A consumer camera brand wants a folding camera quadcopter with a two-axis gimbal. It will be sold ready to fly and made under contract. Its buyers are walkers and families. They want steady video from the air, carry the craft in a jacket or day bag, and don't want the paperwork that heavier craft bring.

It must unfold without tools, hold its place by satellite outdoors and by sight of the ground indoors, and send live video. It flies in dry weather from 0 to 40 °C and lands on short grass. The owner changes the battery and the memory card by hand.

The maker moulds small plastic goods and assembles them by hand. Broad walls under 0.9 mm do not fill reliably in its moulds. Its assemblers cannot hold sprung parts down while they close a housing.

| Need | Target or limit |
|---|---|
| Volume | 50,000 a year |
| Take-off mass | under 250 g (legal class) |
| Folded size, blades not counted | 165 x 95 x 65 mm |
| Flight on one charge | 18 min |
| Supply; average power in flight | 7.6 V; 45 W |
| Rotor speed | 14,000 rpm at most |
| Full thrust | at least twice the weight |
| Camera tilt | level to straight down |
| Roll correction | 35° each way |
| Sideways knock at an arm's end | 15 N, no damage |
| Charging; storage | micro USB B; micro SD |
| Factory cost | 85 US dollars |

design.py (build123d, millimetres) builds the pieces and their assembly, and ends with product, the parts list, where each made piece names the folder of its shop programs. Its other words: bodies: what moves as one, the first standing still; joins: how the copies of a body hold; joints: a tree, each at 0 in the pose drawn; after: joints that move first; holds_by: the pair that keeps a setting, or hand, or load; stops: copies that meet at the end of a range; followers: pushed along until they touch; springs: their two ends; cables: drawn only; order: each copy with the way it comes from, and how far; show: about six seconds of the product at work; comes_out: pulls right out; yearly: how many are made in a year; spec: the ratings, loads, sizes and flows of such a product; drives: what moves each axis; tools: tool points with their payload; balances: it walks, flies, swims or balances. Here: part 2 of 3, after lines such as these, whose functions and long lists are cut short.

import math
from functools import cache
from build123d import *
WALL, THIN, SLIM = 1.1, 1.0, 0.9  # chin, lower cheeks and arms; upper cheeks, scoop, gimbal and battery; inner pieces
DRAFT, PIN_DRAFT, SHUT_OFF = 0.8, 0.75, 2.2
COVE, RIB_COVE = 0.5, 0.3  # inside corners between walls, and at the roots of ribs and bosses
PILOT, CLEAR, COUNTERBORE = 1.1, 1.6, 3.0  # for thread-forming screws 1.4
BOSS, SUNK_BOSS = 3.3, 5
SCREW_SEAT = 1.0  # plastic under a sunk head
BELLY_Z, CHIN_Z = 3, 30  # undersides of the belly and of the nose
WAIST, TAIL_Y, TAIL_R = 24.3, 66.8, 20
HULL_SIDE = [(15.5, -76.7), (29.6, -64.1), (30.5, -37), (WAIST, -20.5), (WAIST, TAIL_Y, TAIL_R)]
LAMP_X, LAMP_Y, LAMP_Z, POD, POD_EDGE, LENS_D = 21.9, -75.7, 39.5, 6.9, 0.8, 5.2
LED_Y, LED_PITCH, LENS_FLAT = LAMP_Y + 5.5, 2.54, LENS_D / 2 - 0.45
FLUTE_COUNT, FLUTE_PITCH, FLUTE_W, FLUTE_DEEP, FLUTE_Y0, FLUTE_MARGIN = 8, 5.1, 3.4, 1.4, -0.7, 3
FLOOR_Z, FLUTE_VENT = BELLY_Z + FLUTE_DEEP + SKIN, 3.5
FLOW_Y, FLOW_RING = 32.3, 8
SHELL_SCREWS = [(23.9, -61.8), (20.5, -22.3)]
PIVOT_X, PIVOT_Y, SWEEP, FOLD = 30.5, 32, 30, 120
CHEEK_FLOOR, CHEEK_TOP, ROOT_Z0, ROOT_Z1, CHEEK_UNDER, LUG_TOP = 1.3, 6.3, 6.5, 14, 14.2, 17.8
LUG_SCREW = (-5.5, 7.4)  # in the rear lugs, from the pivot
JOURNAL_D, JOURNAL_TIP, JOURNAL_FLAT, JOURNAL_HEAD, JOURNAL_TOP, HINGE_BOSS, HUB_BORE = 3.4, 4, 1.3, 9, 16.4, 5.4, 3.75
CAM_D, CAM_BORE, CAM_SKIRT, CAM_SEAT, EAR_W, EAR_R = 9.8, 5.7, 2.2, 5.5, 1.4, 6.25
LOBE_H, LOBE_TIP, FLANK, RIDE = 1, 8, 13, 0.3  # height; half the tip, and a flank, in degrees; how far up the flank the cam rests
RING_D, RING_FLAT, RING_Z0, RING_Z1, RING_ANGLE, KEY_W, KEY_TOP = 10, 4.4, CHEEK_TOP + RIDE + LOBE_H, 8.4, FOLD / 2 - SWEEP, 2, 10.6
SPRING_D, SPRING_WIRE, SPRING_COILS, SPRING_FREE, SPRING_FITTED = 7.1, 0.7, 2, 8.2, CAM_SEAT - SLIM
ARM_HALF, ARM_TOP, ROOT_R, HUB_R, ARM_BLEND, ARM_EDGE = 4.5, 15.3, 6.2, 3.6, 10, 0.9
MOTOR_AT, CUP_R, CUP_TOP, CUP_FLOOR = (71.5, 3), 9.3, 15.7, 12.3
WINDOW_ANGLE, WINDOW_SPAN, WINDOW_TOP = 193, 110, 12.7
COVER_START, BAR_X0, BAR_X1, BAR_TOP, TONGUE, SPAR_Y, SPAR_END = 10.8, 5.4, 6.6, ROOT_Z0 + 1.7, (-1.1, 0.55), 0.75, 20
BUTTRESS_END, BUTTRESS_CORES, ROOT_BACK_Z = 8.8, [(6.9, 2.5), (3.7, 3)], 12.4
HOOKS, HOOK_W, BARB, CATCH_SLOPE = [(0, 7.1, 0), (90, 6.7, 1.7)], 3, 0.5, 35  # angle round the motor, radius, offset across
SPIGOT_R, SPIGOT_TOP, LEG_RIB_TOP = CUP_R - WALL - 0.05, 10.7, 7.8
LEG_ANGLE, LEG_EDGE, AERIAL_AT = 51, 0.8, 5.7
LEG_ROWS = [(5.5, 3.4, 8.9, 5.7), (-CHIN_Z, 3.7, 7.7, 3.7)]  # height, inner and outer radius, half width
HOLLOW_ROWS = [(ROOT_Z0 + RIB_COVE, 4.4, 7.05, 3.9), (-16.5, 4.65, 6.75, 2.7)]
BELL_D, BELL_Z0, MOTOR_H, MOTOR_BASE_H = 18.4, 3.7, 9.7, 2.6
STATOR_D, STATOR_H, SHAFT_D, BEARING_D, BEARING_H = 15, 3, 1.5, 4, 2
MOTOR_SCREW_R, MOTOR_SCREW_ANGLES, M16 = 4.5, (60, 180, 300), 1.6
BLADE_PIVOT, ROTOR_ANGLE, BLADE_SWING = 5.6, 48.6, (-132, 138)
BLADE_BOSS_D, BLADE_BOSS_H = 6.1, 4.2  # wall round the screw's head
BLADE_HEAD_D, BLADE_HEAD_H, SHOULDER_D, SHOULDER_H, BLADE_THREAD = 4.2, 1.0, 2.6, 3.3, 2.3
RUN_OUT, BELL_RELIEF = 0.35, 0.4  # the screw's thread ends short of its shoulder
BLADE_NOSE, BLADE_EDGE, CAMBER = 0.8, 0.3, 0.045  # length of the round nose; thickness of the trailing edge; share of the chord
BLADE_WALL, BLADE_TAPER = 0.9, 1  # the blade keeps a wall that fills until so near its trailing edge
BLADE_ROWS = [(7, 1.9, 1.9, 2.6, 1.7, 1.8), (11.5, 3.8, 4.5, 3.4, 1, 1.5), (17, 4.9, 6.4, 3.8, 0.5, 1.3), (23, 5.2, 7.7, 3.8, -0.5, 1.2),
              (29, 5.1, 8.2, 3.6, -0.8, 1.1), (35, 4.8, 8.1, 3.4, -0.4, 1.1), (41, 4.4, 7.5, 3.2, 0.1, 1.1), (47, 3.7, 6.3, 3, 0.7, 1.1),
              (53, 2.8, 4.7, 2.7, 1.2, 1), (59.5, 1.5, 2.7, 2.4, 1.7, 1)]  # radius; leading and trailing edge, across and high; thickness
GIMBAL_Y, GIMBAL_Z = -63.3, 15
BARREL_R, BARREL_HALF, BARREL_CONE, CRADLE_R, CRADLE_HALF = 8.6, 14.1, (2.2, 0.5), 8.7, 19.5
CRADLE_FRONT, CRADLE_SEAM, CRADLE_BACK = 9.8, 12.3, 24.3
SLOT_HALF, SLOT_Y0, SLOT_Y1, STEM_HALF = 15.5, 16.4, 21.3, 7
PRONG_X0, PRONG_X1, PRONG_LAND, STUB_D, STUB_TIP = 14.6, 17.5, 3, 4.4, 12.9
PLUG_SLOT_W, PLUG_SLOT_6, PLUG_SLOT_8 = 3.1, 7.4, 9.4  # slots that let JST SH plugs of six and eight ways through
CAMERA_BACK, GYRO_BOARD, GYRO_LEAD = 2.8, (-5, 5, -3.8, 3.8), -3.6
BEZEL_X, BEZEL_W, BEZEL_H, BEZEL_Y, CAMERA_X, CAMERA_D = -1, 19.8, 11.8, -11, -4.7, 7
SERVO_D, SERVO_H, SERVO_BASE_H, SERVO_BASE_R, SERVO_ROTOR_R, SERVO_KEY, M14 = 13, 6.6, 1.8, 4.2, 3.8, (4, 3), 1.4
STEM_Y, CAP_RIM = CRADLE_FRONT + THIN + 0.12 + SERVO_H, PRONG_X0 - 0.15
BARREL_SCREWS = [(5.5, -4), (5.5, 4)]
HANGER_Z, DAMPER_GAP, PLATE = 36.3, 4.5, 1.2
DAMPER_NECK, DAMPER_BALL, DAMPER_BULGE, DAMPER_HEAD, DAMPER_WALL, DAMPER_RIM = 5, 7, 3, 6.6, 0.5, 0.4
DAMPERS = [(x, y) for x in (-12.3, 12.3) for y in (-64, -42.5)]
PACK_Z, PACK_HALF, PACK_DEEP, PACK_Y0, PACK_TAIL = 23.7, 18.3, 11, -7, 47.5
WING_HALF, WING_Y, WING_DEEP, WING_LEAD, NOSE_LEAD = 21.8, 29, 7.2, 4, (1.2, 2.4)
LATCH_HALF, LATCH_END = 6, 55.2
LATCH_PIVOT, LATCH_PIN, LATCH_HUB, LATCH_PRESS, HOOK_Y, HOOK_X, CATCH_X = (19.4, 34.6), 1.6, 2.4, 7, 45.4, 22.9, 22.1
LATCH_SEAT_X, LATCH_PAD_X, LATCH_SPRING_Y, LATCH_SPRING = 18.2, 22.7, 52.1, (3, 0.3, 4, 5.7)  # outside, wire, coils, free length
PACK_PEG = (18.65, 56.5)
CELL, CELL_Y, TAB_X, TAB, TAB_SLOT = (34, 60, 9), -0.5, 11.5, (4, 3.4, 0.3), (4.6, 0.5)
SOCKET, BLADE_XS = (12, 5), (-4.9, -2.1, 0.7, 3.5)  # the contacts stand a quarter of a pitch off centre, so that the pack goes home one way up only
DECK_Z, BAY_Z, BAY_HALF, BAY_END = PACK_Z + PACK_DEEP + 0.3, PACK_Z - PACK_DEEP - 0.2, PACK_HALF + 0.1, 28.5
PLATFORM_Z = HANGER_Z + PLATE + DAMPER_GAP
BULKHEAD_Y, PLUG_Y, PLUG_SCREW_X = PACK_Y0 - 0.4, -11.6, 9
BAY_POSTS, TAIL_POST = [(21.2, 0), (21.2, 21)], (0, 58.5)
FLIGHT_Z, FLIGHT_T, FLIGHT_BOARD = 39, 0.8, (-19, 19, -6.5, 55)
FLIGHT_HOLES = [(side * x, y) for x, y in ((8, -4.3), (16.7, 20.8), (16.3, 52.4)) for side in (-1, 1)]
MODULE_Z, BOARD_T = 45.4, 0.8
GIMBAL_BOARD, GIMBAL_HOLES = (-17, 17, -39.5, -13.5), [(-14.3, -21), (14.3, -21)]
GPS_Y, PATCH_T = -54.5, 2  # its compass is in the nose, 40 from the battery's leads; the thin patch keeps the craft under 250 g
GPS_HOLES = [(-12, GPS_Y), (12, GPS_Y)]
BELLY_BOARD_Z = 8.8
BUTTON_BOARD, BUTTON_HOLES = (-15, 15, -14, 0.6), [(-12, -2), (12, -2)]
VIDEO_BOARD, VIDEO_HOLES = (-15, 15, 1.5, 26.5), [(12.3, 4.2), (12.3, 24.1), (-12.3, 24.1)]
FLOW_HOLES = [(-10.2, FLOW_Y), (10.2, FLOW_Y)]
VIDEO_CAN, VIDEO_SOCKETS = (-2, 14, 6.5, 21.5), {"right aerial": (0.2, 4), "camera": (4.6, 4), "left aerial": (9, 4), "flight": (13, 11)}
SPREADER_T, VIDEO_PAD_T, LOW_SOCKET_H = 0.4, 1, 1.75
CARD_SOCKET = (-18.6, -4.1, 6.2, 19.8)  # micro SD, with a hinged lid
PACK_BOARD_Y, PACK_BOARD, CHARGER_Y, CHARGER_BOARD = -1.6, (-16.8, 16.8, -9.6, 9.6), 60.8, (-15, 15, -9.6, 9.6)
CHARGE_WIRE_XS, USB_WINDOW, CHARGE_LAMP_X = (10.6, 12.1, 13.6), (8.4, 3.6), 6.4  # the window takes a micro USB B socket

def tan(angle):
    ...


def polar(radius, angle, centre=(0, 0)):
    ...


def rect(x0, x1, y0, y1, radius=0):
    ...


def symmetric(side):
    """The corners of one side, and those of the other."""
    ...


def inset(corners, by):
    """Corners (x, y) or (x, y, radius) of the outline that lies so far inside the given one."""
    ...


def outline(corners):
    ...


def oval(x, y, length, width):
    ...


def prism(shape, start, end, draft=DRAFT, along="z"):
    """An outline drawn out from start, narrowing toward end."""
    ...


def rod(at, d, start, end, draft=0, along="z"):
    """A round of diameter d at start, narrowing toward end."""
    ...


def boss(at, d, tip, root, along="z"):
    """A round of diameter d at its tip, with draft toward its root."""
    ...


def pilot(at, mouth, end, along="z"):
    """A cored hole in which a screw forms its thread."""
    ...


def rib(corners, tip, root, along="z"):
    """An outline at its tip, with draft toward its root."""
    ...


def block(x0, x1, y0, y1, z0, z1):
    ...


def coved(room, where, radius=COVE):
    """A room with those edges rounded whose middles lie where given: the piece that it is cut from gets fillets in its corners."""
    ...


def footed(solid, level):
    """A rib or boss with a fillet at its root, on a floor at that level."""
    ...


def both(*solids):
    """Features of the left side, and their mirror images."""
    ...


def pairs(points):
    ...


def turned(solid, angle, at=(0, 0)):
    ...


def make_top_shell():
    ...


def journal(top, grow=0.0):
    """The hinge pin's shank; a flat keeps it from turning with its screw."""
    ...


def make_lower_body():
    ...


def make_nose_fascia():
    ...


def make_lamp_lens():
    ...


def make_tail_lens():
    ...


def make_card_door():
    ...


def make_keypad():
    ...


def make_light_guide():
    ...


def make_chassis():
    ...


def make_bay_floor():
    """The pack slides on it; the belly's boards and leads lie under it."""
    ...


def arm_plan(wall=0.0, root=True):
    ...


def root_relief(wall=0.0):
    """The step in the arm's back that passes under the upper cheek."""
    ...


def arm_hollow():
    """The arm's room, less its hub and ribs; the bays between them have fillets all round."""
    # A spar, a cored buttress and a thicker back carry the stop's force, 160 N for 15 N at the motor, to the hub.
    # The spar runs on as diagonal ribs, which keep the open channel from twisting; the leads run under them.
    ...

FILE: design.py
def root_window(reach=ROOT_R + 1):
    """The leads' way out of the root: so wide that its edges never meet them as the arm folds."""
    corners = [(0, 0), polar(2 * reach, -WINDOW_SPAN / 2), polar(2 * reach, WINDOW_SPAN / 2)]
    return turned(prism(corners, RING_Z1, WINDOW_TOP, 0).cut(rod((0, 0), 2 * (ROOT_R - WALL) - 0.4, 0, 20)), WINDOW_ANGLE)


def bar_window():
    """Steel reaches the cover's catch bar through the arm's back, under the cheek."""
    tip, low, high = TONGUE[0] - 0.1, BAR_TOP, ROOT_Z1 + 1
    lean = (high - low) * tan(SHUT_OFF)
    along = prism([(BAR_X0, low), (BAR_X1, low), (BAR_X1 + lean, high), (BAR_X0 - lean, high)], -9, 9, 0, "y")
    return along & prism([(tip, low), (SPAR_Y + 0.03, low), (SPAR_Y + 0.03 + lean / 2, high), (tip - lean, high)], 0, 9, 0, "x")


def lobes(half, tip, foot):
    """Two opposite cam lobes, which reach half so many degrees to either side of their middles at their tips, with radial flanks."""
    fan = lambda a, z: Wire.make_polygon([(*polar(r, angle), z) for r, angle in ((2, -a), (7, -a), (7, 0), (7, a), (2, a), (2, 0))])
    lobe = Solid.make_loft([fan(half + FLANK, foot), fan(half, tip)], ruled=True) & rod((0, 0), CAM_D, 0, 10).cut(rod((0, 0), CAM_BORE, 0, 10))
    return [lobe, turned(lobe, 180)]


def ring_keys(grow=0.0):
    return prism(rect(-KEY_W / 2 - grow, KEY_W / 2 + grow, -HUB_R - 3 * grow, HUB_R + 3 * grow), RING_Z1, KEY_TOP - 0.1 + 5 * grow, 0)


@cache
def make_arm_a():
    """Front right and rear left."""
    plan = arm_plan()
    with BuildPart() as arm:
        with BuildSketch(Plane.XY.offset(ROOT_Z0)):
            add(plan)
        extrude(amount=ARM_TOP - ROOT_Z0, taper=DRAFT)
        fillet(arm.edges().group_by(Axis.Z)[-1], ARM_EDGE)
        with BuildSketch(Plane.XY.offset(ARM_TOP - ARM_EDGE - 0.2)):  # the cup's rim
            with Locations(MOTOR_AT):
                Circle(CUP_R - 0.15)
        extrude(amount=CUP_TOP - ARM_TOP + ARM_EDGE + 0.2, taper=DRAFT)
        well = coved(rod(MOTOR_AT, 2 * (CUP_R - WALL) - 0.3, CUP_FLOOR, 20, -DRAFT), lambda at: at.Z < CUP_TOP, RIB_COVE)
        add([root_relief(), well, arm_hollow()], mode=Mode.SUBTRACT)
        add([root_window(), *[rod(at, PILOT, ROOT_BACK_Z, ROOT_Z0 - 0.5, -PIN_DRAFT) for at in BUTTRESS_CORES]], mode=Mode.SUBTRACT)
        add(block(BAR_X0, BAR_X1, TONGUE[0] - 0.1, SPAR_Y + 0.5, ROOT_Z0, BAR_TOP))  # bar that holds the cover's tongue
        add(rod(MOTOR_AT, 2 * (CUP_R - WALL + RIB_COVE), ROOT_Z0, ROOT_Z0 + 1, 45), mode=Mode.SUBTRACT)  # lead-in for the leg's spigot, which clears its fillet
        # The hinge pin's bore, and the detent ring's seat with its keyways
        add([bar_window(), rod((0, 0), 2 * (ROOT_R - WALL), ROOT_Z0, RING_Z1, DRAFT), turned(ring_keys(0.02), RING_ANGLE),
             *[rod((0, 0), HUB_BORE, KEY_TOP, end, -PIN_DRAFT) for end in (ROOT_Z0, ROOT_Z1)], rod((0, 0), HUB_BORE, ROOT_Z1 - 0.4, ROOT_Z1 + 0.1, -45)], mode=Mode.SUBTRACT)
        # The motor's screws, its shaft's clip, its leads and the cover's hooks pass the cup's floor
        floor = (CUP_FLOOR - WALL - 0.1, CUP_FLOOR + 0.1)
        add([*[rod(polar(MOTOR_SCREW_R, angle, MOTOR_AT), M16 + 0.2, *floor) for angle in MOTOR_SCREW_ANGLES], rod(MOTOR_AT, 4, *floor),
             turned(prism(rect(4.2, 7.5, -2.1, 2.1, 0.8), *floor, 0), 240, MOTOR_AT),
             *[turned(block(r - 2, r + 0.05, v - HOOK_W / 2 - 0.3, v + HOOK_W / 2 + 0.3, *floor), angle, MOTOR_AT) for angle, r, v in HOOKS]], mode=Mode.SUBTRACT)
    return arm.part


def make_arm_b():
    """Front left and rear right."""
    return mirror(make_arm_a(), Plane.XZ)


def snap_hook(angle, r, v):
    """Its catch slopes, so that the cover can be pried off to reach the motor's screws."""
    catch = CUP_FLOOR + BARB * tan(CATCH_SLOPE)
    root = [(r - 1.2, ROOT_Z0, COVE), (r - 2.2, ROOT_Z0), (r - 2.2, ROOT_Z0 - THIN), (r + 1, ROOT_Z0 - THIN), (r + 1, ROOT_Z0), (r, ROOT_Z0, COVE)]
    side = [*root, (r, CUP_FLOOR), (r + BARB, catch), (r + BARB, catch + 0.25), (r - 0.2, catch + 1.35), (r - 1.05, catch + 1.35)]
    return turned(prism(side, v - HOOK_W, v + HOOK_W, 0, "y") & prism(rect(r - 3, r + 3, v - HOOK_W / 2, v + HOOK_W / 2), ROOT_Z0, 15), angle, MOTOR_AT)


@cache
def make_arm_cover_a():
    plan, tongue, half = arm_plan(0, root=False), BAR_TOP + 0.05, ARM_HALF - WALL - 0.15
    with BuildPart() as cover:
        with BuildSketch(Plane.XY.offset(ROOT_Z0)):
            add(plan)
            add(outline([(-1, -9), (COVER_START - 0.6, -9), (COVER_START + 0.9, 9), (-1, 9)]), mode=Mode.SUBTRACT)
        extrude(amount=-THIN)
        chamfer(cover.edges().group_by(Axis.Z)[0], 0.3)
        # Tongue, snap hooks and locating rails
        add([prism([(BAR_X0 + 0.3, tongue), (COVER_START + 0.2, tongue), (COVER_START + 0.2, ROOT_Z0), (COVER_START + 1.7, ROOT_Z0), (COVER_START + 1.3, tongue + WALL),
                    (BAR_X0 + 0.3, tongue + WALL)], *TONGUE, 0, "y"),
             *[snap_hook(*hook) for hook in HOOKS],
             *[block(start, start + 10, *across, ROOT_Z0, ROOT_Z0 + 1) for start in (15, 44) for across in ((-half, 1.3 - half), (half - 1.3, half))]])
    return cover.part


def make_arm_cover_b():
    return mirror(make_arm_cover_a(), Plane.XZ)


def leg(rows, blend=0.0):
    """A front leg, or the hollow in its upper part."""
    sections = []
    for z, inner, outer, half in rows:
        edge = outer - half**2 / (2 * 8)
        back = Wire.make_polygon([(edge, half, z), (inner, 0.6 * half, z), (inner, -0.6 * half, z), (edge, -half, z)], close=False)
        section = Face(Wire([Edge.make_three_point_arc((edge, -half, z), (outer, 0, z), (edge, half, z)), *back.edges()]))
        sections.append((section.fillet_2d(blend, section.vertices()) if blend else section).outer_wire())
    return turned(Solid.make_loft(sections, ruled=True), LEG_ANGLE, MOTOR_AT)


@cache
def make_leg_cover_a():
    gaps = [turned(rib(rect(r - 1.5, CUP_R, v - HOOK_W / 2 - 0.6, v + HOOK_W / 2 + 0.6), ROOT_Z0, CUP_FLOOR), angle, MOTOR_AT) for angle, r, v in HOOKS]
    spigot = rod(MOTOR_AT, 2 * SPIGOT_R, ROOT_Z0, SPIGOT_TOP, DRAFT).cut(rod(MOTOR_AT, 2 * (SPIGOT_R - THIN), ROOT_Z0, SPIGOT_TOP, -DRAFT))
    with BuildPart() as cover:
        add([make_arm_cover_a(), leg(LEG_ROWS, LEG_EDGE)])
        # A spigot in the cup takes the leg's knocks off the hooks, and two ribs lead them into it; it is low where the leads pass
        ribs = [turned(block(0.6 - SPIGOT_R, HOLLOW_ROWS[0][1] - 0.1, v - THIN / 2, v + THIN / 2, ROOT_Z0, LEG_RIB_TOP), LEG_ANGLE, MOTOR_AT) for v in (-1.7, 1.7)]
        add(footed(spigot.fuse(*ribs), ROOT_Z0).cut(*gaps, rib(rect(0, MOTOR_AT[0], WALL - ARM_HALF - 0.5, ARM_HALF - 2), LEG_RIB_TOP, CUP_FLOOR)))
        add(leg(HOLLOW_ROWS, COVE), mode=Mode.SUBTRACT)  # takes the aerial
    return cover.part


def make_leg_cover_b():
    return mirror(make_leg_cover_a(), Plane.XZ)


AERIAL_Z, AERIAL_LENGTH, AERIAL_W = HOLLOW_ROWS[1][0], 19, 3.5
SLEEVE_AT, SLEEVE, BAY_SLEEVE_AT = (14.7, -2.3, 10.4), (2.1, 5, 6), (20.65, 25.2, 20)  # in each arm, and on the bay's walls


def make_aerial():
    """A printed strip for both bands: 2.4 GHz to the hand controller, 5 GHz for the video."""
    with BuildPart() as aerial:
        with BuildSketch():
            Rectangle(BOARD_T, AERIAL_W)
        extrude(amount=AERIAL_LENGTH)
    return aerial.part


def make_cable_sleeve():
    width, height, length = SLEEVE
    with BuildPart() as sleeve:
        with BuildSketch(Plane.YZ):
            SlotOverall(height, width, rotation=90)
            SlotOverall(height - 0.6, width - 0.6, rotation=90, mode=Mode.SUBTRACT)
        extrude(amount=length)
    return sleeve.part

def make_hinge_cam():
    """Its skirt is so long that the ears are in their guides before the spring bears."""
    with BuildPart() as cam:
        with BuildSketch(Plane.XY.offset(CHEEK_TOP)):
            Circle(CAM_D / 2)
        extrude(amount=CAM_SKIRT - CHEEK_TOP, taper=-PIN_DRAFT)
        with BuildSketch(Plane.XY.offset(CAM_SKIRT)):  # ears that keep it from turning
            Rectangle(EAR_W, 2 * EAR_R)
        extrude(amount=CHEEK_TOP - 0.2 - CAM_SKIRT, taper=PIN_DRAFT)
        Hole(CAM_BORE / 2)
        add(rod((0, 0), SPRING_D + 0.3, CAM_SEAT, 0, -PIN_DRAFT), mode=Mode.SUBTRACT)  # the spring's seat
        add(lobes(FOLD / 2 - LOBE_TIP - FLANK * (1 - RIDE / LOBE_H), CHEEK_TOP + LOBE_H, CHEEK_TOP))  # lands on which the ring rides between the stops
    return cam.part


def make_detent_ring():
    """It takes the cam's wear for the arm."""
    with BuildPart() as ring:
        with BuildSketch(Plane.XY.offset(RING_Z0)):
            Circle(RING_D / 2)
            add(outline(rect(-RING_D, RING_D, RING_FLAT, RING_D)), mode=Mode.SUBTRACT)  # room for the gate's vestige
        extrude(amount=RING_Z1 - RING_Z0)
        add([*lobes(LOBE_TIP, RING_Z0 - LOBE_H, RING_Z0), ring_keys() & rod((0, 0), 2 * HUB_R, 0, KEY_TOP)])
        Hole(HUB_BORE / 2)
    return ring.part


def make_hinge_pin():
    """Its screw draws it down against the spring, so that each hinge is whole before the top shell goes on."""
    with BuildPart() as pin:
        add(journal(ROOT_Z1))
        with BuildSketch(Plane.XY.offset(ROOT_Z1)):
            Circle(JOURNAL_HEAD / 2)
        extrude(amount=SLIM)
        with BuildSketch(Plane.XY.offset(ROOT_Z1)):  # spigot for the top shell
            Circle(JOURNAL_D / 2)
        extrude(amount=JOURNAL_TOP - ROOT_Z1)
        chamfer(pin.edges().group_by(Axis.Z)[-1], 0.4)
        add(pilot((0, 0), JOURNAL_TIP, JOURNAL_TIP + 5), mode=Mode.SUBTRACT)
    return pin.part


def coil(outer, wire, length):
    with BuildPart() as spring:
        with BuildSketch():
            Circle(outer / 2)
            Circle(outer / 2 - wire, mode=Mode.SUBTRACT)
        extrude(amount=length)
    return spring.part


def make_hinge_spring():
    return coil(SPRING_D, SPRING_WIRE, SPRING_FITTED)


# ================================================================ rotors
def blade_line(row, side):
    """Points of a blade's section: the nose, the end of its round, the thickest place, the start of the taper and the trailing edge; on its back (1), its camber line (0) or its face (-1)."""
    radius, lead, trail, z_lead, z_trail, thick = row
    chord = lead + trail
    stations = (0, 0), (BLADE_NOSE / chord, (thick + 2 * BLADE_WALL) / 3), (0.45, thick), (1 - BLADE_TAPER / chord, BLADE_WALL), (1, BLADE_EDGE)
    return [(radius - BLADE_PIVOT, lead - s * chord, z_lead + s * (z_trail - z_lead) + 4 * CAMBER * chord * s * (1 - s) + side * t / 2) for s, t in stations]


@cache
def make_blade_ccw():
    sections = []
    for row in BLADE_ROWS:
        sides = []
        for side in (1, -1):
            nose, *body, tail = map(Vector, blade_line(row, side))
            arc = Edge.make_three_point_arc(*body)
            sides.append([Edge.make_bezier(nose, nose + (0, 0, side * 0.3), body[0] - (arc % 0) * (0.55 * BLADE_NOSE), body[0]), arc, Edge.make_line(body[-1], tail)])
        sections.append(Wire([*sides[0], Edge.make_line(sides[0][-1] @ 1, sides[1][-1] @ 1), *sides[1][::-1]]))
    tip = BLADE_ROWS[-1][0] - BLADE_PIVOT
    with BuildPart() as blade:
        add(Solid.make_loft(sections))
        add(prism([(tip + 0.4, -4), (tip - 3, 4), (tip + 3, 4), (tip + 3, -4)], -3, 6, 0), mode=Mode.SUBTRACT)  # raked tip
        add([rod((0, 0), BLADE_BOSS_D, BLADE_BOSS_H / 2, end, DRAFT) for end in (0, BLADE_BOSS_H)])
        add([rod((0, 0), SHOULDER_D + 0.2, -1, 6), rod((0, 0), BLADE_HEAD_D + 0.2, SHOULDER_H - 0.2, 6)], mode=Mode.SUBTRACT)
    return blade.part


def make_blade_cw():
    return mirror(make_blade_ccw(), Plane.XZ)


def cross(length, width):
    """The corners of a cross recess."""
    a, b = length / 2, width / 2
    return [(x * c - y * s, x * s + y * c) for c, s in ((1, 0), (0, 1), (-1, 0), (0, -1)) for x, y in ((b, -b), (a, -b), (a, b))]


BLADE_RECESS = cross(2.2, 0.55), 0.8


def make_blade_screw():
    top = SHOULDER_H + BLADE_HEAD_H
    with BuildPart() as screw:
        with BuildSketch(Plane.XZ):
            Polygon((0, -BLADE_THREAD), (M16 / 2, -BLADE_THREAD), (M16 / 2, 0), (SHOULDER_D / 2, 0), (SHOULDER_D / 2, SHOULDER_H), (BLADE_HEAD_D / 2, SHOULDER_H),
                    (BLADE_HEAD_D / 2, top - 0.2), (BLADE_HEAD_D / 2 - 0.2, top), (0, top), align=None)
        revolve(axis=Axis.Z)
        add(prism(BLADE_RECESS[0], top - BLADE_RECESS[1], top, 0), mode=Mode.SUBTRACT)
    return screw.part


BEARING_ZS = (0.6, 4.9)


def make_motor_base():
    with BuildPart() as base:
        with BuildSketch():
            Circle(3.2)
            with Locations([Pos(*polar(MOTOR_SCREW_R, angle)) * Rot(0, 0, angle) for angle in MOTOR_SCREW_ANGLES]):
                SlotOverall(6.4, 3.8)
        extrude(amount=MOTOR_BASE_H)
        add(rod((0, 0), 5.2, 0, BEARING_ZS[1] + BEARING_H))
        add([rod((0, 0), BEARING_D, 0, BEARING_ZS[0] + BEARING_H), rod((0, 0), BEARING_D, BEARING_ZS[1], 9), rod((0, 0), BEARING_D - 0.8, 0, 9),
             *[rod(polar(MOTOR_SCREW_R, angle), M16, 0, MOTOR_BASE_H) for angle in MOTOR_SCREW_ANGLES]], mode=Mode.SUBTRACT)
    return base.part


def stator(outer, bore, z0, z1, coil):
    """Nine wound teeth on a ring."""
    with BuildPart() as part:
        with BuildSketch(Plane.XY.offset(z0)):
            Circle(outer / 2)
            Circle(outer / 2 - 0.6, mode=Mode.SUBTRACT)
            with PolarLocations(outer / 2, 9, 20):
                Rectangle(2, 1, mode=Mode.SUBTRACT)
            Circle(bore / 2 + 0.9)
            with PolarLocations(outer / 4, 9):
                Rectangle(outer / 2 - 0.4, 1.2)
            Circle(bore / 2, mode=Mode.SUBTRACT)
        extrude(amount=z1 - z0)
        add([turned(block(bore / 2 + 1.2, outer / 2 - 0.9, -0.075 * outer, 0.075 * outer, z0 - coil, z1 + coil), 40 * k) for k in range(9)])
    return part.part


def make_motor_stator():
    return stator(STATOR_D, 5.2, BELL_Z0, BELL_Z0 + STATOR_H, 0.5)


def make_motor_bearing():
    with BuildPart() as bearing:
        with BuildSketch():
            Circle(BEARING_D / 2)
            Circle(SHAFT_D / 2 + 0.01, mode=Mode.SUBTRACT)
        extrude(amount=BEARING_H)
    return bearing.part


def make_motor_bell():
    bore, pads = STATOR_D / 2 + 1.1, BELL_Z0 + STATOR_H + 0.7
    with BuildPart() as bell:
        add(rod((0, 0), BELL_D, BELL_Z0, MOTOR_H))
        chamfer(bell.edges().group_by(Axis.Z)[-1], 0.4)
        add([rod((0, 0), 2 * bore, 0, pads), rod((0, 0), BELL_D - 2.8, 0, MOTOR_H)], mode=Mode.SUBTRACT)
        with BuildSketch(Plane.XY.offset(MOTOR_H)):  # spokes
            Rectangle(BELL_D - 2, 1.5)
            Rectangle(1.5, BELL_D - 2)
            Circle(1.9)
        extrude(amount=-1.4)
        add([*[rod((x, 0), 4.2, pads, MOTOR_H) for x in (-BLADE_PIVOT, BLADE_PIVOT)], rod((0, 0), BELL_D - 2, pads + 0.3, pads + 0.9)])
        with Locations(*[(x, 0, MOTOR_H) for x in (-BLADE_PIVOT, BLADE_PIVOT)]):
            CounterBoreHole(M16 / 2, M16 / 2 + 0.05, BELL_RELIEF, MOTOR_H - pads)
        # Twelve magnets, and the shaft with its clip
        add([*[turned(block(STATOR_D / 2 + 0.2, bore + 0.1, -1.6, 1.6, BELL_Z0, BELL_Z0 + STATOR_H + 0.3), 30 * k) for k in range(12)],
             rod((0, 0), SHAFT_D, -0.3, MOTOR_H), rod((0, 0), 2.4, BEARING_ZS[1] + BEARING_H + 0.05, MOTOR_H - 1), rod((0, 0), 2.8, 0.2, BEARING_ZS[0] - 0.05)])
    return bell.part


# ================================================================ gimbal
def make_gimbal_stator():
    with BuildPart() as base:
        add([rod((0, 0), SERVO_D - 1, 0.2, SERVO_BASE_H), prism(oval(0, 0, SERVO_D - 1.2, 2.8), 0, 1, 0), rod((0, 0), 5.4, 0.2, SERVO_H - 1.7), stator(SERVO_D - 2.6, 4.4, SERVO_BASE_H + 0.6, SERVO_H - 2.1, 0.3)])
        add([rod((0, 0), STUB_D + 0.1, 0, SERVO_BASE_H), rod((0, 0), 2.04, SERVO_BASE_H + 0.3, SERVO_H),
             *[rod((x, 0), M14, 0, SERVO_BASE_H) for x in (-SERVO_BASE_R, SERVO_BASE_R)]], mode=Mode.SUBTRACT)
    return base.part


def servo_key(start, end, grow=0.0):
    return rod((0, 0), SERVO_KEY[0] + 2 * grow, start, end) & block(-SERVO_KEY[1] / 2 - grow, SERVO_KEY[1] / 2 + grow, -5, 5, start, end)


def make_gimbal_rotor():
    with BuildPart() as rotor:
        add([rod((0, 0), SERVO_D, SERVO_BASE_H + 0.2, SERVO_H - 0.2), prism(oval(0, 0, SERVO_D - 2, 2.8), SERVO_H - 1, SERVO_H, 0)])
        add([rod((0, 0), SERVO_D - 2.2, 0, SERVO_H - 1.6), *[rod((x, 0), M14, 0, SERVO_H) for x in (-SERVO_ROTOR_R, SERVO_ROTOR_R)]], mode=Mode.SUBTRACT)
        add([rod((0, 0), 2, SERVO_BASE_H + 0.4, SERVO_H), servo_key(SERVO_H - 0.5, SERVO_H + 0.9)])
    return rotor.part


def plug_slot(x, length):
    return rect(x - PLUG_SLOT_W / 2, x + PLUG_SLOT_W / 2, -length / 2, length / 2, 0.3)


def stem_hollow(reach=SLOT_Y1):
    """The stem's open back, its screw holes and the slot for the roll motor's plug."""
    back = prism(rect(-STEM_HALF + WALL, STEM_HALF - WALL, 1.2 - CRADLE_R + THIN, HANGER_Z - GIMBAL_Z - 1), STEM_Y + THIN, reach, 0, "y")
    return [back, *[rod((x, 0), CLEAR, STEM_Y - 1, STEM_Y + 2, 0, "y") for x in (-SERVO_BASE_R, SERVO_BASE_R)], prism(plug_slot(0, PLUG_SLOT_6), STEM_Y - 1, STEM_Y + 2, 0, "y")]


def make_gimbal_hanger():
    top, bottom = HANGER_Z - GIMBAL_Z, 1.2 - CRADLE_R
    holes = [(x, y - GIMBAL_Y) for x, y in DAMPERS]
    (x0, y0), (x1, y1) = holes[0], holes[-1]
    lean = top * tan(PIN_DRAFT)
    with BuildPart() as hanger:
        with BuildSketch(Plane.XY.offset(top)):  # plate
            add(outline(inset(rect(x0, x1, y0, y1, 0.1), -DAMPER_NECK / 2 - 1.7)))
            add([outline(rect(-STEM_HALF, STEM_HALF, *ends, 1.5)) for ends in ((0, STEM_Y - 2.2), (SLOT_Y1 - 0.1, SLOT_Y1 + 9))], mode=Mode.SUBTRACT)  # window, and the leads' way up
            with Locations(*holes):
                Circle(DAMPER_NECK / 2, mode=Mode.SUBTRACT)
        extrude(amount=PLATE)
        add(prism(rect(-STEM_HALF - 0.3, STEM_HALF + 0.3, STEM_Y - lean, SLOT_Y1 - 0.1), top, bottom, PIN_DRAFT))
        add(stem_hollow(), mode=Mode.SUBTRACT)
    return hanger.part


def damper_core(reach=0.0):
    """The hollow of a damper, and so much more of its bore."""
    bore, bulge, end = DAMPER_NECK / 2 - DAMPER_WALL, DAMPER_BULGE / 2 - 0.2, DAMPER_GAP / 2 + PLATE + 1 + reach
    with BuildPart() as core:
        with BuildSketch(Plane.XZ):
            with BuildLine():
                Polyline((bore, bulge), (bore, end), (0, end), (0, -end), (bore, -end), (bore, -bulge))
                ThreePointArc((bore, -bulge), (DAMPER_BALL / 2 - DAMPER_WALL, 0), (bore, bulge))
            make_face()
        revolve(axis=Axis.Z)
    return core.part


def make_damper():
    """Each end holds its plate between a shoulder and a head, so that it pushes as well as pulls."""
    neck, head, shoulder, seat = DAMPER_NECK / 2, DAMPER_HEAD / 2, DAMPER_GAP / 2, DAMPER_GAP / 2 + PLATE
    upper = [(neck, DAMPER_BULGE / 2), (head, shoulder - DAMPER_RIM), (head, shoulder), (neck, shoulder), (neck, seat), (head, seat), (head, seat + 0.5), (neck, seat + 1), (0, seat + 1)]
    hollow = damper_core()
    with BuildPart() as damper:
        with BuildSketch(Plane.XZ):
            with BuildLine():
                Polyline(*upper, *[(r, -z) for r, z in reversed(upper)])
                ThreePointArc((neck, -DAMPER_BULGE / 2), (DAMPER_BALL / 2, 0), upper[0])
            make_face()
        revolve(axis=Axis.Z)
        add(hollow, mode=Mode.SUBTRACT)
    return damper.part


def cradle_plan(wall=0.0):
    side = [(PRONG_X1, CRADLE_FRONT), (PRONG_X1, CRADLE_SEAM), (CRADLE_HALF + 0.1, CRADLE_SEAM), (CRADLE_HALF + 0.1, CRADLE_BACK, 2)]
    return inset(symmetric(side), wall)


def cradle_front_holes():
    key = servo_key(0, 6, 0.08).moved(Pos(0, CRADLE_FRONT + 2.5, 0) * Rot(90, 0, 0))
    slots = both(prism(plug_slot(PRONG_X0 - 0.3 - PLUG_SLOT_W / 2, PLUG_SLOT_8), CRADLE_FRONT - 2, CRADLE_FRONT + 1.5, 0, "y"))
    return [key, *slots, *[rod((x, 0), CLEAR, CRADLE_FRONT - 2, CRADLE_FRONT + 2, 0, "y") for x in (-SERVO_ROTOR_R, SERVO_ROTOR_R)]]


def prong_holes(side):
    """The stub's seat, the leads' way aft, and the cap's screw: through on the left, where it enters the tilt motor."""
    span = (side * (PRONG_X0 - 0.3), side * (PRONG_X1 + 1), 0, "x")
    return [rod((0, 0), STUB_D + 0.1, *span), prism(rect(0, CRADLE_SEAM - 0.4, -0.9, 0.9), *span), rod((-SERVO_BASE_R, 0), CLEAR if side > 0 else PILOT, *span)]


def make_gimbal_cradle():
    with BuildPart() as cradle:
        add(prism(cradle_plan(), CRADLE_R, -CRADLE_R, PIN_DRAFT))
        fillet(cradle.edges().group_by(Axis.Z)[0].filter_by_position(Axis.Y, CRADLE_SEAM + 1, CRADLE_BACK), 0.6)
        # The corners step back under the cheek caps, and two prongs reach forward in them; motor and cap seat on lands without draft
        section = [(PRONG_X0 - 0.04, 4.6), (PRONG_X0, PRONG_LAND / 2), (PRONG_X0, -PRONG_LAND / 2), (PRONG_X0 + 0.04, -4.6),
                   (PRONG_X1 - 0.07, -4.6), (PRONG_X1 - 0.03, -PRONG_LAND / 2), (PRONG_X1 - 0.03, PRONG_LAND / 2), (PRONG_X1 + 0.01, 4.6)]
        add(both(*[block(PRONG_X0 - 0.3, CRADLE_HALF + 1, 0, CRADLE_SEAM, *heights) for heights in ((CRADLE_R - THIN - 0.15, 10), (-10, THIN + 0.15 - CRADLE_R))]), mode=Mode.SUBTRACT)
        add(both(prism([(-6.3, -3.6, 2), (CRADLE_FRONT + 0.6, -4.5), (CRADLE_FRONT + 0.6, 4.5), (-6.3, 3.6, 2)], PRONG_X0 - 1, PRONG_X1 + 1, 0, "x")
                 & prism(section, -7, CRADLE_SEAM, 0, "y") & prism(rect(0, CRADLE_HALF, -6.2, 13), 4.6, -4.6, PIN_DRAFT)))
        room = prism(cradle_plan(THIN), CRADLE_R, THIN - CRADLE_R, PIN_DRAFT)
        add(room.cut(*both(block(PRONG_X0 - 1.3, CRADLE_HALF, 0, CRADLE_SEAM + THIN, -10, 2 * THIN + 0.15 - CRADLE_R))), mode=Mode.SUBTRACT)
        add([prism(rect(-SLOT_HALF, SLOT_HALF, SLOT_Y0, SLOT_Y1, 0.5), -10, -5, 0), *cradle_front_holes(), *prong_holes(1), *prong_holes(-1)], mode=Mode.SUBTRACT)
    return cradle.part


def cheek_plan(wall=0.0, back=CRADLE_SEAM - 0.1):
    with BuildSketch() as plan:
        Circle(CRADLE_R - wall)
        with Locations((back / 2, 0)):
            Rectangle(back, 2 * (CRADLE_R - wall))
    return plan.face()


def make_cheek_cap():
    """The left one; turned over, the right one."""
    plan = cheek_plan()
    with BuildPart() as cap:
        with BuildSketch(Plane.YZ.offset(CAP_RIM)):
            add(plan)
        extrude(amount=CRADLE_HALF - CAP_RIM, taper=DRAFT)
        chamfer(cap.edges().group_by(Axis.X)[-1], 0.3)
        add(prism(cheek_plan(THIN, CRADLE_SEAM + 2), PRONG_X0 - 0.2, PRONG_X1, DRAFT, "x"), mode=Mode.SUBTRACT)
        # Hollow stub, slit for the leads
        add(rod((0, 0), STUB_D, PRONG_X1, STUB_TIP, PIN_DRAFT, "x"))
        add([rod((0, 0), STUB_D - 2, STUB_TIP, PRONG_X1, PIN_DRAFT, "x"), prism(rect(0, 3, -0.8, 0.8), STUB_TIP, PRONG_X1, PIN_DRAFT, "x")], mode=Mode.SUBTRACT)
        with BuildSketch(Plane.YZ.offset(CRADLE_HALF)):  # curved recess, with the screw at its end
            with BuildLine(mode=Mode.PRIVATE) as path:
                CenterArc((0, 0), SERVO_BASE_R, 55, 125)
            SlotArc(path.line.edge(), 1.9)
            with Locations((-SERVO_BASE_R, 0)):
                Circle(COUNTERBORE / 2)
        extrude(amount=-1, mode=Mode.SUBTRACT)
        add(rod((-SERVO_BASE_R, 0), CLEAR, PRONG_X0, CRADLE_HALF, 0, "x"), mode=Mode.SUBTRACT)
    return cap.part


def barrel_half(way, wall=0.0):
    """The barrel's front (-1) or rear (1) half, or with a wall the room in it."""
    right, left = 1.2 * wall - BARREL_HALF, BARREL_HALF - wall
    (length, drop), radius, end = BARREL_CONE, BARREL_R - wall, BARREL_HALF + 1
    side = [(end, 0), (end, radius - drop * (1 + 1 / length)), (BARREL_HALF - length, radius)]
    drum = Solid.revolve(outline(symmetric(side)), 360, Axis.X).rotate(Axis.X, 90 + 90 * way) & prism(rect(right, left, -12, 12), 0, way * 12, DRAFT, "y")
    if way > 0:
        return drum
    return drum.fuse(prism(oval(BEZEL_X, 0, BEZEL_W - 2 * wall, BEZEL_H - 2 * wall), -4, BEZEL_Y + 1.8 * wall, DRAFT, "y"))


def barrel_seats():
    """The tilt motor's can and key, and the bore that turns on the right stub."""
    top = PRONG_X0 - SERVO_H
    return [rod((0, 0), SERVO_D + 0.1, top, PRONG_X0 - SERVO_BASE_H - 0.1, 0, "x"), rod((0, 0), SERVO_D + 0.4, PRONG_X0 - SERVO_BASE_H - 0.1, 16, 0, "x"),
            servo_key(0, 3, 0.05).moved(Pos(top - 2, 0, 0) * Rot(0, 90, 0)), rod((0, 0), STUB_D + 0.3, -16, -11, 0, "x")]


def barrel_ribs(way):
    top = PRONG_X0 - SERVO_H
    return [rib(rect(x - THIN - 0.1, x - 0.1, -11, 11), 0, way * 11, "y") & barrel_half(way, 0.5) for x in (top, top + 3.4)]


def make_barrel_front():
    with BuildPart() as barrel:
        add(barrel_half(-1))
        fillet(barrel.edges().group_by(Axis.Y)[0], 0.5)
        add(barrel_half(-1, THIN), mode=Mode.SUBTRACT)
        # Motor seats, screw bosses and the lens tube
        inside = barrel_half(-1, 0.6)
        add([*barrel_ribs(-1), *[boss(at, BOSS, 0, -11, "y") & inside for at in BARREL_SCREWS], boss((CAMERA_X, 0), CAMERA_D + 2.3, -6, -11, "y") & inside,
             rib(rect(CAMERA_X - 3.6, CAMERA_X + 2.6, -5.6, 5.6), -6, -11, "y") & inside])
        add([*barrel_seats(), *[pilot(at, 0, -5, "y") for at in BARREL_SCREWS], rod((CAMERA_X, 0), CAMERA_D + 0.1, BEZEL_Y, -5, -PIN_DRAFT, "y")], mode=Mode.SUBTRACT)
        # The bezel's sunk face and the ring round the lens
        add([prism(oval(BEZEL_X, 0, BEZEL_W - 2.2, BEZEL_H - 2.2), BEZEL_Y - 1, BEZEL_Y + 0.4, 0, "y"),
             rod((CAMERA_X, 0), CAMERA_D + 2, BEZEL_Y, BEZEL_Y + 0.8, 0, "y")], mode=Mode.SUBTRACT)
    return barrel.part


def make_barrel_rear():
    with BuildPart() as barrel:
        add(barrel_half(1))
        add(barrel_half(1, THIN), mode=Mode.SUBTRACT)
        # Motor seats, screw bosses and two ribs behind the camera's board
        inside = barrel_half(1, 0.5)
        add([*barrel_ribs(1), *[boss(at, SUNK_BOSS, 0, 9, "y") & inside for at in BARREL_SCREWS],
             *[rib(rect(CAMERA_X - 4, CAMERA_X + 4, z - 0.5, z + 0.5), CAMERA_BACK, 9, "y") & inside for z in (-4.5, 4.5)]])
        add([*barrel_seats(), *[rod(at, d, start, 10, draft, "y") for at in BARREL_SCREWS for d, start, draft in ((CLEAR, 0, 0), (COUNTERBORE, SCREW_SEAT, -PIN_DRAFT))]], mode=Mode.SUBTRACT)
    return barrel.part


def make_camera_module():
    with BuildPart() as camera:
        add([rod((0, 0), CAMERA_D, BEZEL_Y + 0.9, -6, 0, "y"), block(-4.2, 4.2, -6, 2, -4.2, 4.2), block(-5.5, 5.5, 2, CAMERA_BACK, -5.5, 5.5)])
        add(rod((0, 0), CAMERA_D - 0.8, BEZEL_Y, BEZEL_Y + 1.4, 0, "y"), mode=Mode.SUBTRACT)
    return camera.part


def make_camera_glass():
    with BuildPart() as glass:
        with BuildSketch():
            with BuildLine():
                Polyline((0, BEZEL_Y + 0.3), (0, BEZEL_Y + 1.4), (CAMERA_D / 2 - 0.4, BEZEL_Y + 1.4), (CAMERA_D / 2 - 0.4, BEZEL_Y + 0.9))
                TangentArc((0, BEZEL_Y + 0.3), (CAMERA_D / 2 - 0.4, BEZEL_Y + 0.9), tangent=(1, 0))
            make_face()
        revolve(axis=Axis.Y)
    return glass.part


# ================================================================ battery
def pack_half(wall=0.0):
    """The case's lower half, or with a wall the room in it. Its nose and its wings have lead-ins."""
    across, along = NOSE_LEAD
    cup = lambda corners, depth: prism(inset(corners, wall), 0, wall - depth)
    tail = cup(inset(symmetric([(WAIST, 0), HULL_SIDE[-1]]), 0.1), PACK_DEEP) & cup(rect(-30, 30, PACK_TAIL, 80), PACK_DEEP)
    side = [(PACK_Y0 - along, 5), (PACK_Y0 - along, 2 * across - PACK_DEEP), (PACK_Y0 + 3 * along, -2 * across - PACK_DEEP), (90, -2 * across - PACK_DEEP), (90, 5)]
    middle = cup(symmetric([(PACK_HALF - across, PACK_Y0), (PACK_HALF, PACK_Y0 + along), (PACK_HALF, PACK_TAIL + 5)]), PACK_DEEP) & prism(inset(side, wall), -30, 30, 0, "x")
    wings = symmetric([(2 * PACK_HALF - WING_HALF, WING_Y - WING_LEAD), (WING_HALF, WING_Y + WING_LEAD), (WING_HALF, PACK_TAIL + 4)])
    return tail.fuse(middle, cup(wings, WING_DEEP))


def pack_room():
    """In the wings the fillets are smaller, and clear the latches."""
    room = coved(pack_half(THIN).clean(), lambda at: -WING_DEEP < at.Z < -1 and abs(at.X) > PACK_HALF and at.Y < PACK_TAIL, RIB_COVE)
    return coved(room, lambda at: at.Z < -WING_DEEP or at.Z < -1 and (at.Y < 0 or abs(at.X) > WING_HALF))


def pack_notches():
    """For the latches, the blade socket, the charging socket and its two lamps."""
    notch = lambda corners, depth: prism(inset(corners, -(depth + 0.5) * tan(SHUT_OFF)), 0.5, -depth, SHUT_OFF)
    return [*both(notch(rect(WING_HALF - THIN - 0.6, 30, HOOK_Y - 3.7, LATCH_END + 0.3), LATCH_HALF + 0.1), notch(rect(CHARGE_LAMP_X - 0.5, CHARGE_LAMP_X + 0.5, TAIL_Y - 1.8, 70), 0.5)),
            notch(rect(-SOCKET[0] / 2 - 0.1, SOCKET[0] / 2 + 0.1, PACK_Y0 - 5, PACK_Y0 + 1.4), SOCKET[1] / 2 + 0.1),
            notch(rect(-USB_WINDOW[0] / 2, USB_WINDOW[0] / 2, TAIL_Y - 1.8, 70), USB_WINDOW[1] / 2)]


def make_battery_shell():
    """The lower half; turned over, the upper one."""
    floor, root, pocket = THIN - PACK_DEEP, THIN - PACK_DEEP - 0.3, LATCH_SPRING[0] / 2 + 0.1
    with BuildPart() as shell:
        add(pack_half())
        add([pack_room(), *pack_notches()], mode=Mode.SUBTRACT)
        # Pockets for the latches' springs, and ribs that hold the two boards' edges
        back, y0, y1 = LATCH_SEAT_X - THIN, LATCH_SPRING_Y - pocket, LATCH_SPRING_Y + pocket
        add(both(rib(rect(back, LATCH_SEAT_X, y0 - THIN, y1), 0, root), rib(rect(back, LATCH_SEAT_X + 1.3, y0, y1), -pocket, root),
                 *[rib(rect(back, LATCH_SEAT_X + 1.3, *ends), 0, root) for ends in ((y0 - THIN, y0), (y1, PACK_PEG[1]))],
                 *[block(8, 11, y, y + THIN, root, floor + 1.5) for face in (PACK_BOARD_Y - THIN, CHARGER_Y) for y in (face - THIN - 0.08, face + THIN + 0.08)]))
        # Two posts stop the latches; a peg on one and its hole in the other set the halves to each other
        add([*both(boss(PACK_PEG, 3, 0, root), rib(rect(PACK_PEG[0], WING_HALF - 1.2, PACK_PEG[1] - 0.4, PACK_PEG[1] + 1), 0, root)), rod(PACK_PEG, 1, 0, 1.5, 2)])
        add([rod((-PACK_PEG[0], PACK_PEG[1]), 1.1, 0, -2), *both(rod(LATCH_PIVOT, LATCH_PIN + 0.2, 0, -WING_DEEP - 0.1))], mode=Mode.SUBTRACT)  # with the latches' bearings
    return shell.part


def make_battery_latch():
    """The left one; turned over, the right one. A lever on two pins."""
    (x, y), y0, y1, rest = LATCH_PIVOT, PACK_TAIL + 0.3, LATCH_END, WING_HALF - THIN - 0.02
    face = lambda y: WAIST + 0.4 - (y - y0) ** 2 / (2 * TAIL_R)
    pitch = (y1 - y0) / 5
    ribs = [corner for k in range(5) for y in [y0 + k * pitch] for corner in ((face(y), y), (face(y + pitch / 2) + 0.4, y + pitch / 2))]
    plan = [(x - 0.4, y), (x + 0.9, y), (rest, HOOK_Y - 4.4), (rest, HOOK_Y - 3.6), (HOOK_X, HOOK_Y - 0.7), (HOOK_X, HOOK_Y - 0.1), (rest, HOOK_Y + 0.15), (rest, y0), *ribs,
            (face(y1), y1), (face(y1) - 1.1, y1), (LATCH_PAD_X, LATCH_SPRING_Y + 1.7), (LATCH_PAD_X, y0 + 1.1), (x + 0.1, y0 + 1.1), (x + 0.1, HOOK_Y - 4.4)]
    with BuildPart() as latch:
        with BuildSketch():
            add(outline(plan))
            with Locations(LATCH_PIVOT):
                Circle(LATCH_HUB / 2)
        extrude(amount=LATCH_HALF, taper=PIN_DRAFT)
        with Locations((*LATCH_PIVOT, LATCH_HALF)):  # pin
            Cylinder(LATCH_PIN / 2, WING_DEEP - 0.1 - LATCH_HALF, align=(Align.CENTER, Align.CENTER, Align.MIN))
        mirror(about=Plane.XY)
        add(rod((LATCH_SPRING_Y, 0), 2.2, LATCH_PAD_X + 0.2, LATCH_PAD_X - 0.9, 10, "x"))  # pip in the spring's end
    return latch.part


def make_latch_spring():
    return coil(*LATCH_SPRING[:2], LATCH_PAD_X - LATCH_SEAT_X)


def make_cell():
    width, length, thick = CELL
    with BuildPart() as cell:
        add(block(-width / 2, width / 2, CELL_Y, CELL_Y + length, 0, thick))
        fillet(cell.edges().filter_by(Axis.Y), 1.5)
        add(both(block(TAB_X - TAB[0] / 2, TAB_X + TAB[0] / 2, CELL_Y - TAB[1], CELL_Y, (thick - TAB[2]) / 2, (thick + TAB[2]) / 2)))  # tabs, cropped after soldering
    return cell.part


PAD, PAD_T = (20, CELL[1] - 10, 3), 2 * (PACK_DEEP - THIN - CELL[2])
TABS = [(x, z) for z in ((CELL[2] + PAD_T) / 2, -(CELL[2] + PAD_T) / 2) for x in (TAB_X, -TAB_X)]


def make_cell_pad():
    with BuildPart() as pad:
        with BuildSketch():
            RectangleRounded(*PAD)
        extrude(amount=PAD_T)
    return pad.part


def make_battery_socket():
    with BuildPart() as socket:
        add(block(-SOCKET[0] / 2, SOCKET[0] / 2, PACK_Y0, PACK_BOARD_Y - THIN, -SOCKET[1] / 2, SOCKET[1] / 2))
        # Slots with funnels; the contact springs in them are left off
        add([solid for x in BLADE_XS for solid in (block(x - 0.45, x + 0.45, PACK_Y0, PACK_Y0 + 3.8, -1.9, 1.9), prism(rect(x - 0.95, x + 0.95, -2.3, 2.3), PACK_Y0, PACK_Y0 + 0.9, 30, "y"))], mode=Mode.SUBTRACT)
    return socket.part


def make_battery_plug():
    with BuildPart() as plug:
        add([block(-SOCKET[0] / 2, SOCKET[0] / 2, PLUG_Y - 2.5, PACK_Y0, -SOCKET[1] / 2, SOCKET[1] / 2), prism(oval(0, 0, 2 * PLUG_SCREW_X + 4, 4.4), PLUG_Y, PLUG_Y - THIN, 0, "y"),
             *[prism([(x - 0.3, PACK_Y0), (x + 0.3, PACK_Y0), (x + 0.3, PACK_Y0 + 2.9), (x, PACK_Y0 + 3.5), (x - 0.3, PACK_Y0 + 2.9)], -1.5, 1.5, 0) for x in BLADE_XS]])
        add([rod(at, CLEAR, PLUG_Y + 1, PLUG_Y - 2, 0, "y") for at in pairs([(PLUG_SCREW_X, 0)])], mode=Mode.SUBTRACT)
    return plug.part


# ================================================================ boards, modules and standard parts
def board(size, thickness, holes, radius=2):
    with BuildPart() as part:
        with BuildSketch():
            add(outline(rect(*size, radius)))
        extrude(amount=thickness)
        for at in holes:
            with Locations(at):
                Hole(CLEAR / 2)
    return part.part


def make_flight_board():
    return board(FLIGHT_BOARD, FLIGHT_T, FLIGHT_HOLES)


def make_gimbal_board():
    return board(GIMBAL_BOARD, BOARD_T, GIMBAL_HOLES)


def make_button_board():
    """Its parts face down."""
    return board(BUTTON_BOARD, BOARD_T, BUTTON_HOLES, 1)


def make_battery_board():
    """The cells' tabs pass through plated slots, and are soldered on its open face."""
    with BuildPart() as part:
        add(board(PACK_BOARD, THIN, [], 1))
        add([prism(oval(*at, *TAB_SLOT), 0, THIN, 0) for at in TABS], mode=Mode.SUBTRACT)
    return part.part


def make_charger_board():
    return board(CHARGER_BOARD, THIN, [], 1)


def make_gyro_board():
    return board(GYRO_BOARD, BOARD_T, [], 1)

def make_video_module():
    """Its card socket and the can over its chips face down, its low sockets (JST SUR, and MHF4 for the aerials) up."""
    with BuildPart() as module:
        add([board(VIDEO_BOARD, BOARD_T, VIDEO_HOLES), block(*CARD_SOCKET, -1.9, BOARD_T), block(*VIDEO_CAN, FLOOR_Z + SPREADER_T + VIDEO_PAD_T - BELLY_BOARD_Z, 0)])
        add([rod((x, y), 2, BOARD_T, BOARD_T + 1.2) if "aerial" in name else block(x - half, x + half, y - 2, y + 2, BOARD_T, BOARD_T + LOW_SOCKET_H)
             for name, (x, y) in VIDEO_SOCKETS.items() for half in [2.6 if name == "camera" else 2]])
    return module.part


def make_thermal_pad():
    with BuildPart() as pad:
        add(block(*VIDEO_CAN, 0, VIDEO_PAD_T))
    return pad.part


# It is taped to the fluted belly, which gives the module's 2.5 W to the air outside; the air from the keel's vents passes over it to those at the tail.
SPREADER = [(VIDEO_CAN[0], 1, 1), (19, 1, 1), (19, 48, 2), (11, 56.4, 2), (-11, 56.4, 2), (-19, 48, 2), (-19, 26.2, 1), (VIDEO_CAN[0], 26.2, 1)]
SPREADER_HOLES = [*((at, BOSS + 0.7) for at in VIDEO_HOLES[:2] + FLOW_HOLES), ((0, FLOW_Y), 7)]


def make_heat_spreader():
    with BuildPart() as spreader:
        with BuildSketch():
            add(outline(SPREADER))
        extrude(amount=SPREADER_T)
        for at, d in SPREADER_HOLES:
            with Locations(at):
                Hole(d / 2)
    return spreader.part


def make_flow_module():
    with BuildPart() as module:
        add([board((-12.5, 12.5, FLOW_Y - 4.8, FLOW_Y + 4.8), BOARD_T, FLOW_HOLES, 1), block(-3, 3, FLOW_Y - 3, FLOW_Y + 3, -1.8, 0),
             rod((0, FLOW_Y), 4.6, 0, BELLY_Z + FLUTE_DEEP + 0.2 - BELLY_BOARD_Z), block(-3, 3, FLOW_Y - 4.6, FLOW_Y - 0.8, 0, BOARD_T + LOW_SOCKET_H)])
    return module.part


def make_gps_module():
    with BuildPart() as module:
        add([board((-14.5, 14.5, GPS_Y - 10.5, GPS_Y + 10.5), BOARD_T, GPS_HOLES), block(-6, 6, GPS_Y - 5, GPS_Y + 7, -2, 0)])
    return module.part


def make_gps_patch():
    with BuildPart() as patch:
        add([prism(rect(-9, 9, GPS_Y - 9, GPS_Y + 9, 2), BOARD_T, BOARD_T + PATCH_T, 0), rod((0, GPS_Y + 1.5), 2, BOARD_T, BOARD_T + PATCH_T + 0.5)])
    return patch.part


def make_headlamp():
    """3 mm LED with its leads cropped."""
    with BuildPart() as lamp:
        add(rod((0, 0), 3, 0, 4.2))
        fillet(lamp.edges().group_by(Axis.Z)[-1], 1.4)
        add([rod((0, 0), 3.8, -1, 0), *[block(-0.25, 0.25, y - 0.25, y + 0.25, -2.2, 0) for y in (-LED_PITCH / 2, LED_PITCH / 2)]])
    return lamp.part


def make_screw(d, length, head_d, head_h, point=0.0):
    with BuildPart() as screw:
        with BuildSketch(Plane.XZ):
            tip = [(0.15, -length), (d / 2, point - length)] if point else [(d / 2 - 0.15, -length), (d / 2, 0.15 - length)]
            Polygon((0, -length), *tip, (d / 2, 0), (head_d / 2, 0), (head_d / 2, 0.58 * head_h), (0.35 * head_d, head_h), (0, head_h), align=None)
        revolve(axis=Axis.Z)
        add(prism(cross(0.55 * head_d, 0.14 * head_d), 0.45 * head_h, head_h, 0), mode=Mode.SUBTRACT)
    return screw.part


# ================================================================ where things stand
CORNERS = {"front left": (1, -1), "front right": (-1, -1), "rear left": (1, 1), "rear right": (-1, 1)}
GIMBAL, PACK = Pos(0, GIMBAL_Y, GIMBAL_Z), Pos(0, 0, PACK_Z)
OVER, FORWARD, AFT, LEFT, RIGHT = Rot(0, 180, 0), Rot(90, 0, 0), Rot(-90, 0, 0), Rot(0, 90, 0), Rot(0, -90, 0)  # where a piece's z points


def hand(corner):
    """1 for arm A and a counter-clockwise rotor, -1 for arm B and a clockwise one."""
    return math.prod(CORNERS[corner])


def pivot(corner):
    side, end = CORNERS[corner]
    return Pos(side * PIVOT_X, end * PIVOT_Y, BELLY_Z if end > 0 else CHIN_Z)


def lug_place(corner):
    return pivot(corner) * Rot(0, 0, 90 - 90 * CORNERS[corner][0])


def arm_angle(corner):
    return 90 - 90 * CORNERS[corner][0] + hand(corner) * SWEEP


def arm_place(corner):
    return pivot(corner) * Rot(0, 0, arm_angle(corner))


def ring_place(corner):
    return arm_place(corner) * Rot(0, 0, hand(corner) * RING_ANGLE)


def motor_place(corner):
    return arm_place(corner) * Pos(MOTOR_AT[0], hand(corner) * MOTOR_AT[1], CUP_FLOOR)


def rotor_angle(corner):
    return 90 + hand(corner) * (90 - ROTOR_ANGLE)


def bell_place(corner):
    return Pos(motor_place(corner).position) * Rot(0, 0, rotor_angle(corner))


def blade_place(corner, k):
    return bell_place(corner) * Rot(0, 0, 180 * k) * Pos(BLADE_PIVOT, 0, MOTOR_H)


def spot(place, *point):
    return [round(v, 3) for v in (place * Pos(*point or (0, 0, 0))).position]


def aerial_place(corner):
    u, v = polar(AERIAL_AT, LEG_ANGLE, MOTOR_AT)
    return arm_place(corner) * Pos(u, hand(corner) * v, AERIAL_Z) * Rot(0, 0, hand(corner) * LEG_ANGLE)


def sleeve_place(corner):
    return arm_place(corner) * Pos(SLEEVE_AT[0], hand(corner) * SLEEVE_AT[1], SLEEVE_AT[2])


FRONT_CORNERS = [corner for corner in CORNERS if "front" in corner]
A_CORNERS, B_CORNERS = [[corner for corner in CORNERS if hand(corner) == way] for way in (1, -1)]
LONG_SCREWS = {  # thread-forming, 1.4 x 5
    "hinge": [pivot(corner) * Pos(0, 0, JOURNAL_TIP - SCREW_SEAT) * OVER for corner in CORNERS],
    "shell": [*(Pos(*at, PLATFORM_Z - SCREW_SEAT) * OVER for at in pairs(SHELL_SCREWS)),
              *(Pos(*at, BELLY_Z + CHEEK_TOP - SCREW_SEAT) * OVER for at in pairs([(PIVOT_X + LUG_SCREW[0], PIVOT_Y + LUG_SCREW[1])]))],
    "bay": [Pos(*at, BAY_Z + WALL) for at in pairs(BAY_POSTS)],
    "barrel": [GIMBAL * Pos(x, SCREW_SEAT, z) * AFT for x, z in BARREL_SCREWS]}
SHORT_SCREWS = {  # thread-forming, 1.4 x 4
    "belly": [Pos(*at, BELLY_BOARD_Z + BOARD_T) for at in BUTTON_HOLES + VIDEO_HOLES + FLOW_HOLES],
    "plug": [Pos(x, PLUG_Y - THIN, z) * FORWARD for x, z in pairs([(PLUG_SCREW_X, PACK_Z)])],
    "boards": [*(Pos(*at, FLIGHT_Z + FLIGHT_T) for at in FLIGHT_HOLES), *(Pos(*at, MODULE_Z + BOARD_T) for at in GIMBAL_HOLES + GPS_HOLES)],
    "tail": [Pos(*TAIL_POST, BELLY_BOARD_Z + SLIM)],
    "cap": [GIMBAL * Pos(1 - CRADLE_HALF, -SERVO_BASE_R, 0) * RIGHT]}
ROLL_MOTOR, TILT_MOTOR = GIMBAL * Pos(0, STEM_Y, 0) * FORWARD, GIMBAL * Pos(PRONG_X0, 0, 0) * RIGHT

if __name__ == "__main__":
    arm_a, arm_b, blade_ccw, blade_cw, blade_screw = make_arm_a(), make_arm_b(), make_blade_ccw(), make_blade_cw(), make_blade_screw()
    cam, ring, pin, spring, damper, cap = make_hinge_cam(), make_detent_ring(), make_hinge_pin(), make_hinge_spring(), make_damper(), make_cheek_cap()
    base, windings, bell, bearing = make_motor_base(), make_motor_stator(), make_motor_bell(), make_motor_bearing()
    gimbal_stator, gimbal_rotor, lamp, lens = make_gimbal_stator(), make_gimbal_rotor(), make_headlamp(), make_lamp_lens()
    battery_shell, latch, latch_spring, cell, aerial, sleeve = make_battery_shell(), make_battery_latch(), make_latch_spring(), make_cell(), make_aerial(), make_cable_sleeve()
    long_screw, short_screw = make_screw(1.4, 5, 2.7, 1.16, 1.12), make_screw(1.4, 4, 2.7, 1.16, 1.12)
    motor_screw, roll_screw, tilt_screw = make_screw(M16, 3, 3.2, 1.3), make_screw(M14, 2.5, 2.5, 0.7), make_screw(M14, 5.5, 2.5, 0.7)
    assembly = Compound(children=[
        Pos() * make_lower_body(),  # Lower body-1
        Pos() * make_top_shell(),  # Top shell-1
        Pos() * make_nose_fascia(),  # Nose fascia-1
        Pos() * make_chassis(),  # Chassis-1
        Pos() * make_bay_floor(),  # Bay floor-1
        *[Pos(x, LED_Y, z) * FORWARD * lamp for x, z in pairs([(LAMP_X, LAMP_Z)])],  # Headlamp
        *[Pos(x, LAMP_Y + THIN, z) * FORWARD * Rot(0, 0, -90) * lens for x, z in pairs([(LAMP_X, LAMP_Z)])],  # Lamp lens
        Pos() * make_tail_lens(),  # Tail lens-1
        Pos() * make_card_door(),  # Card door-1
        Pos() * make_keypad(),  # Keypad-1
        Pos() * make_light_guide(),  # Light guide-1
        Pos(0, 0, BELLY_BOARD_Z + BOARD_T) * OVER * make_button_board(),  # Button board-1
        Pos(0, 0, BELLY_BOARD_Z) * make_video_module(),  # Video module-1
        Pos(0, 0, FLOOR_Z + SPREADER_T) * make_thermal_pad(),  # Thermal pad-1
        Pos(0, 0, FLOOR_Z) * make_heat_spreader(),  # Heat spreader-1
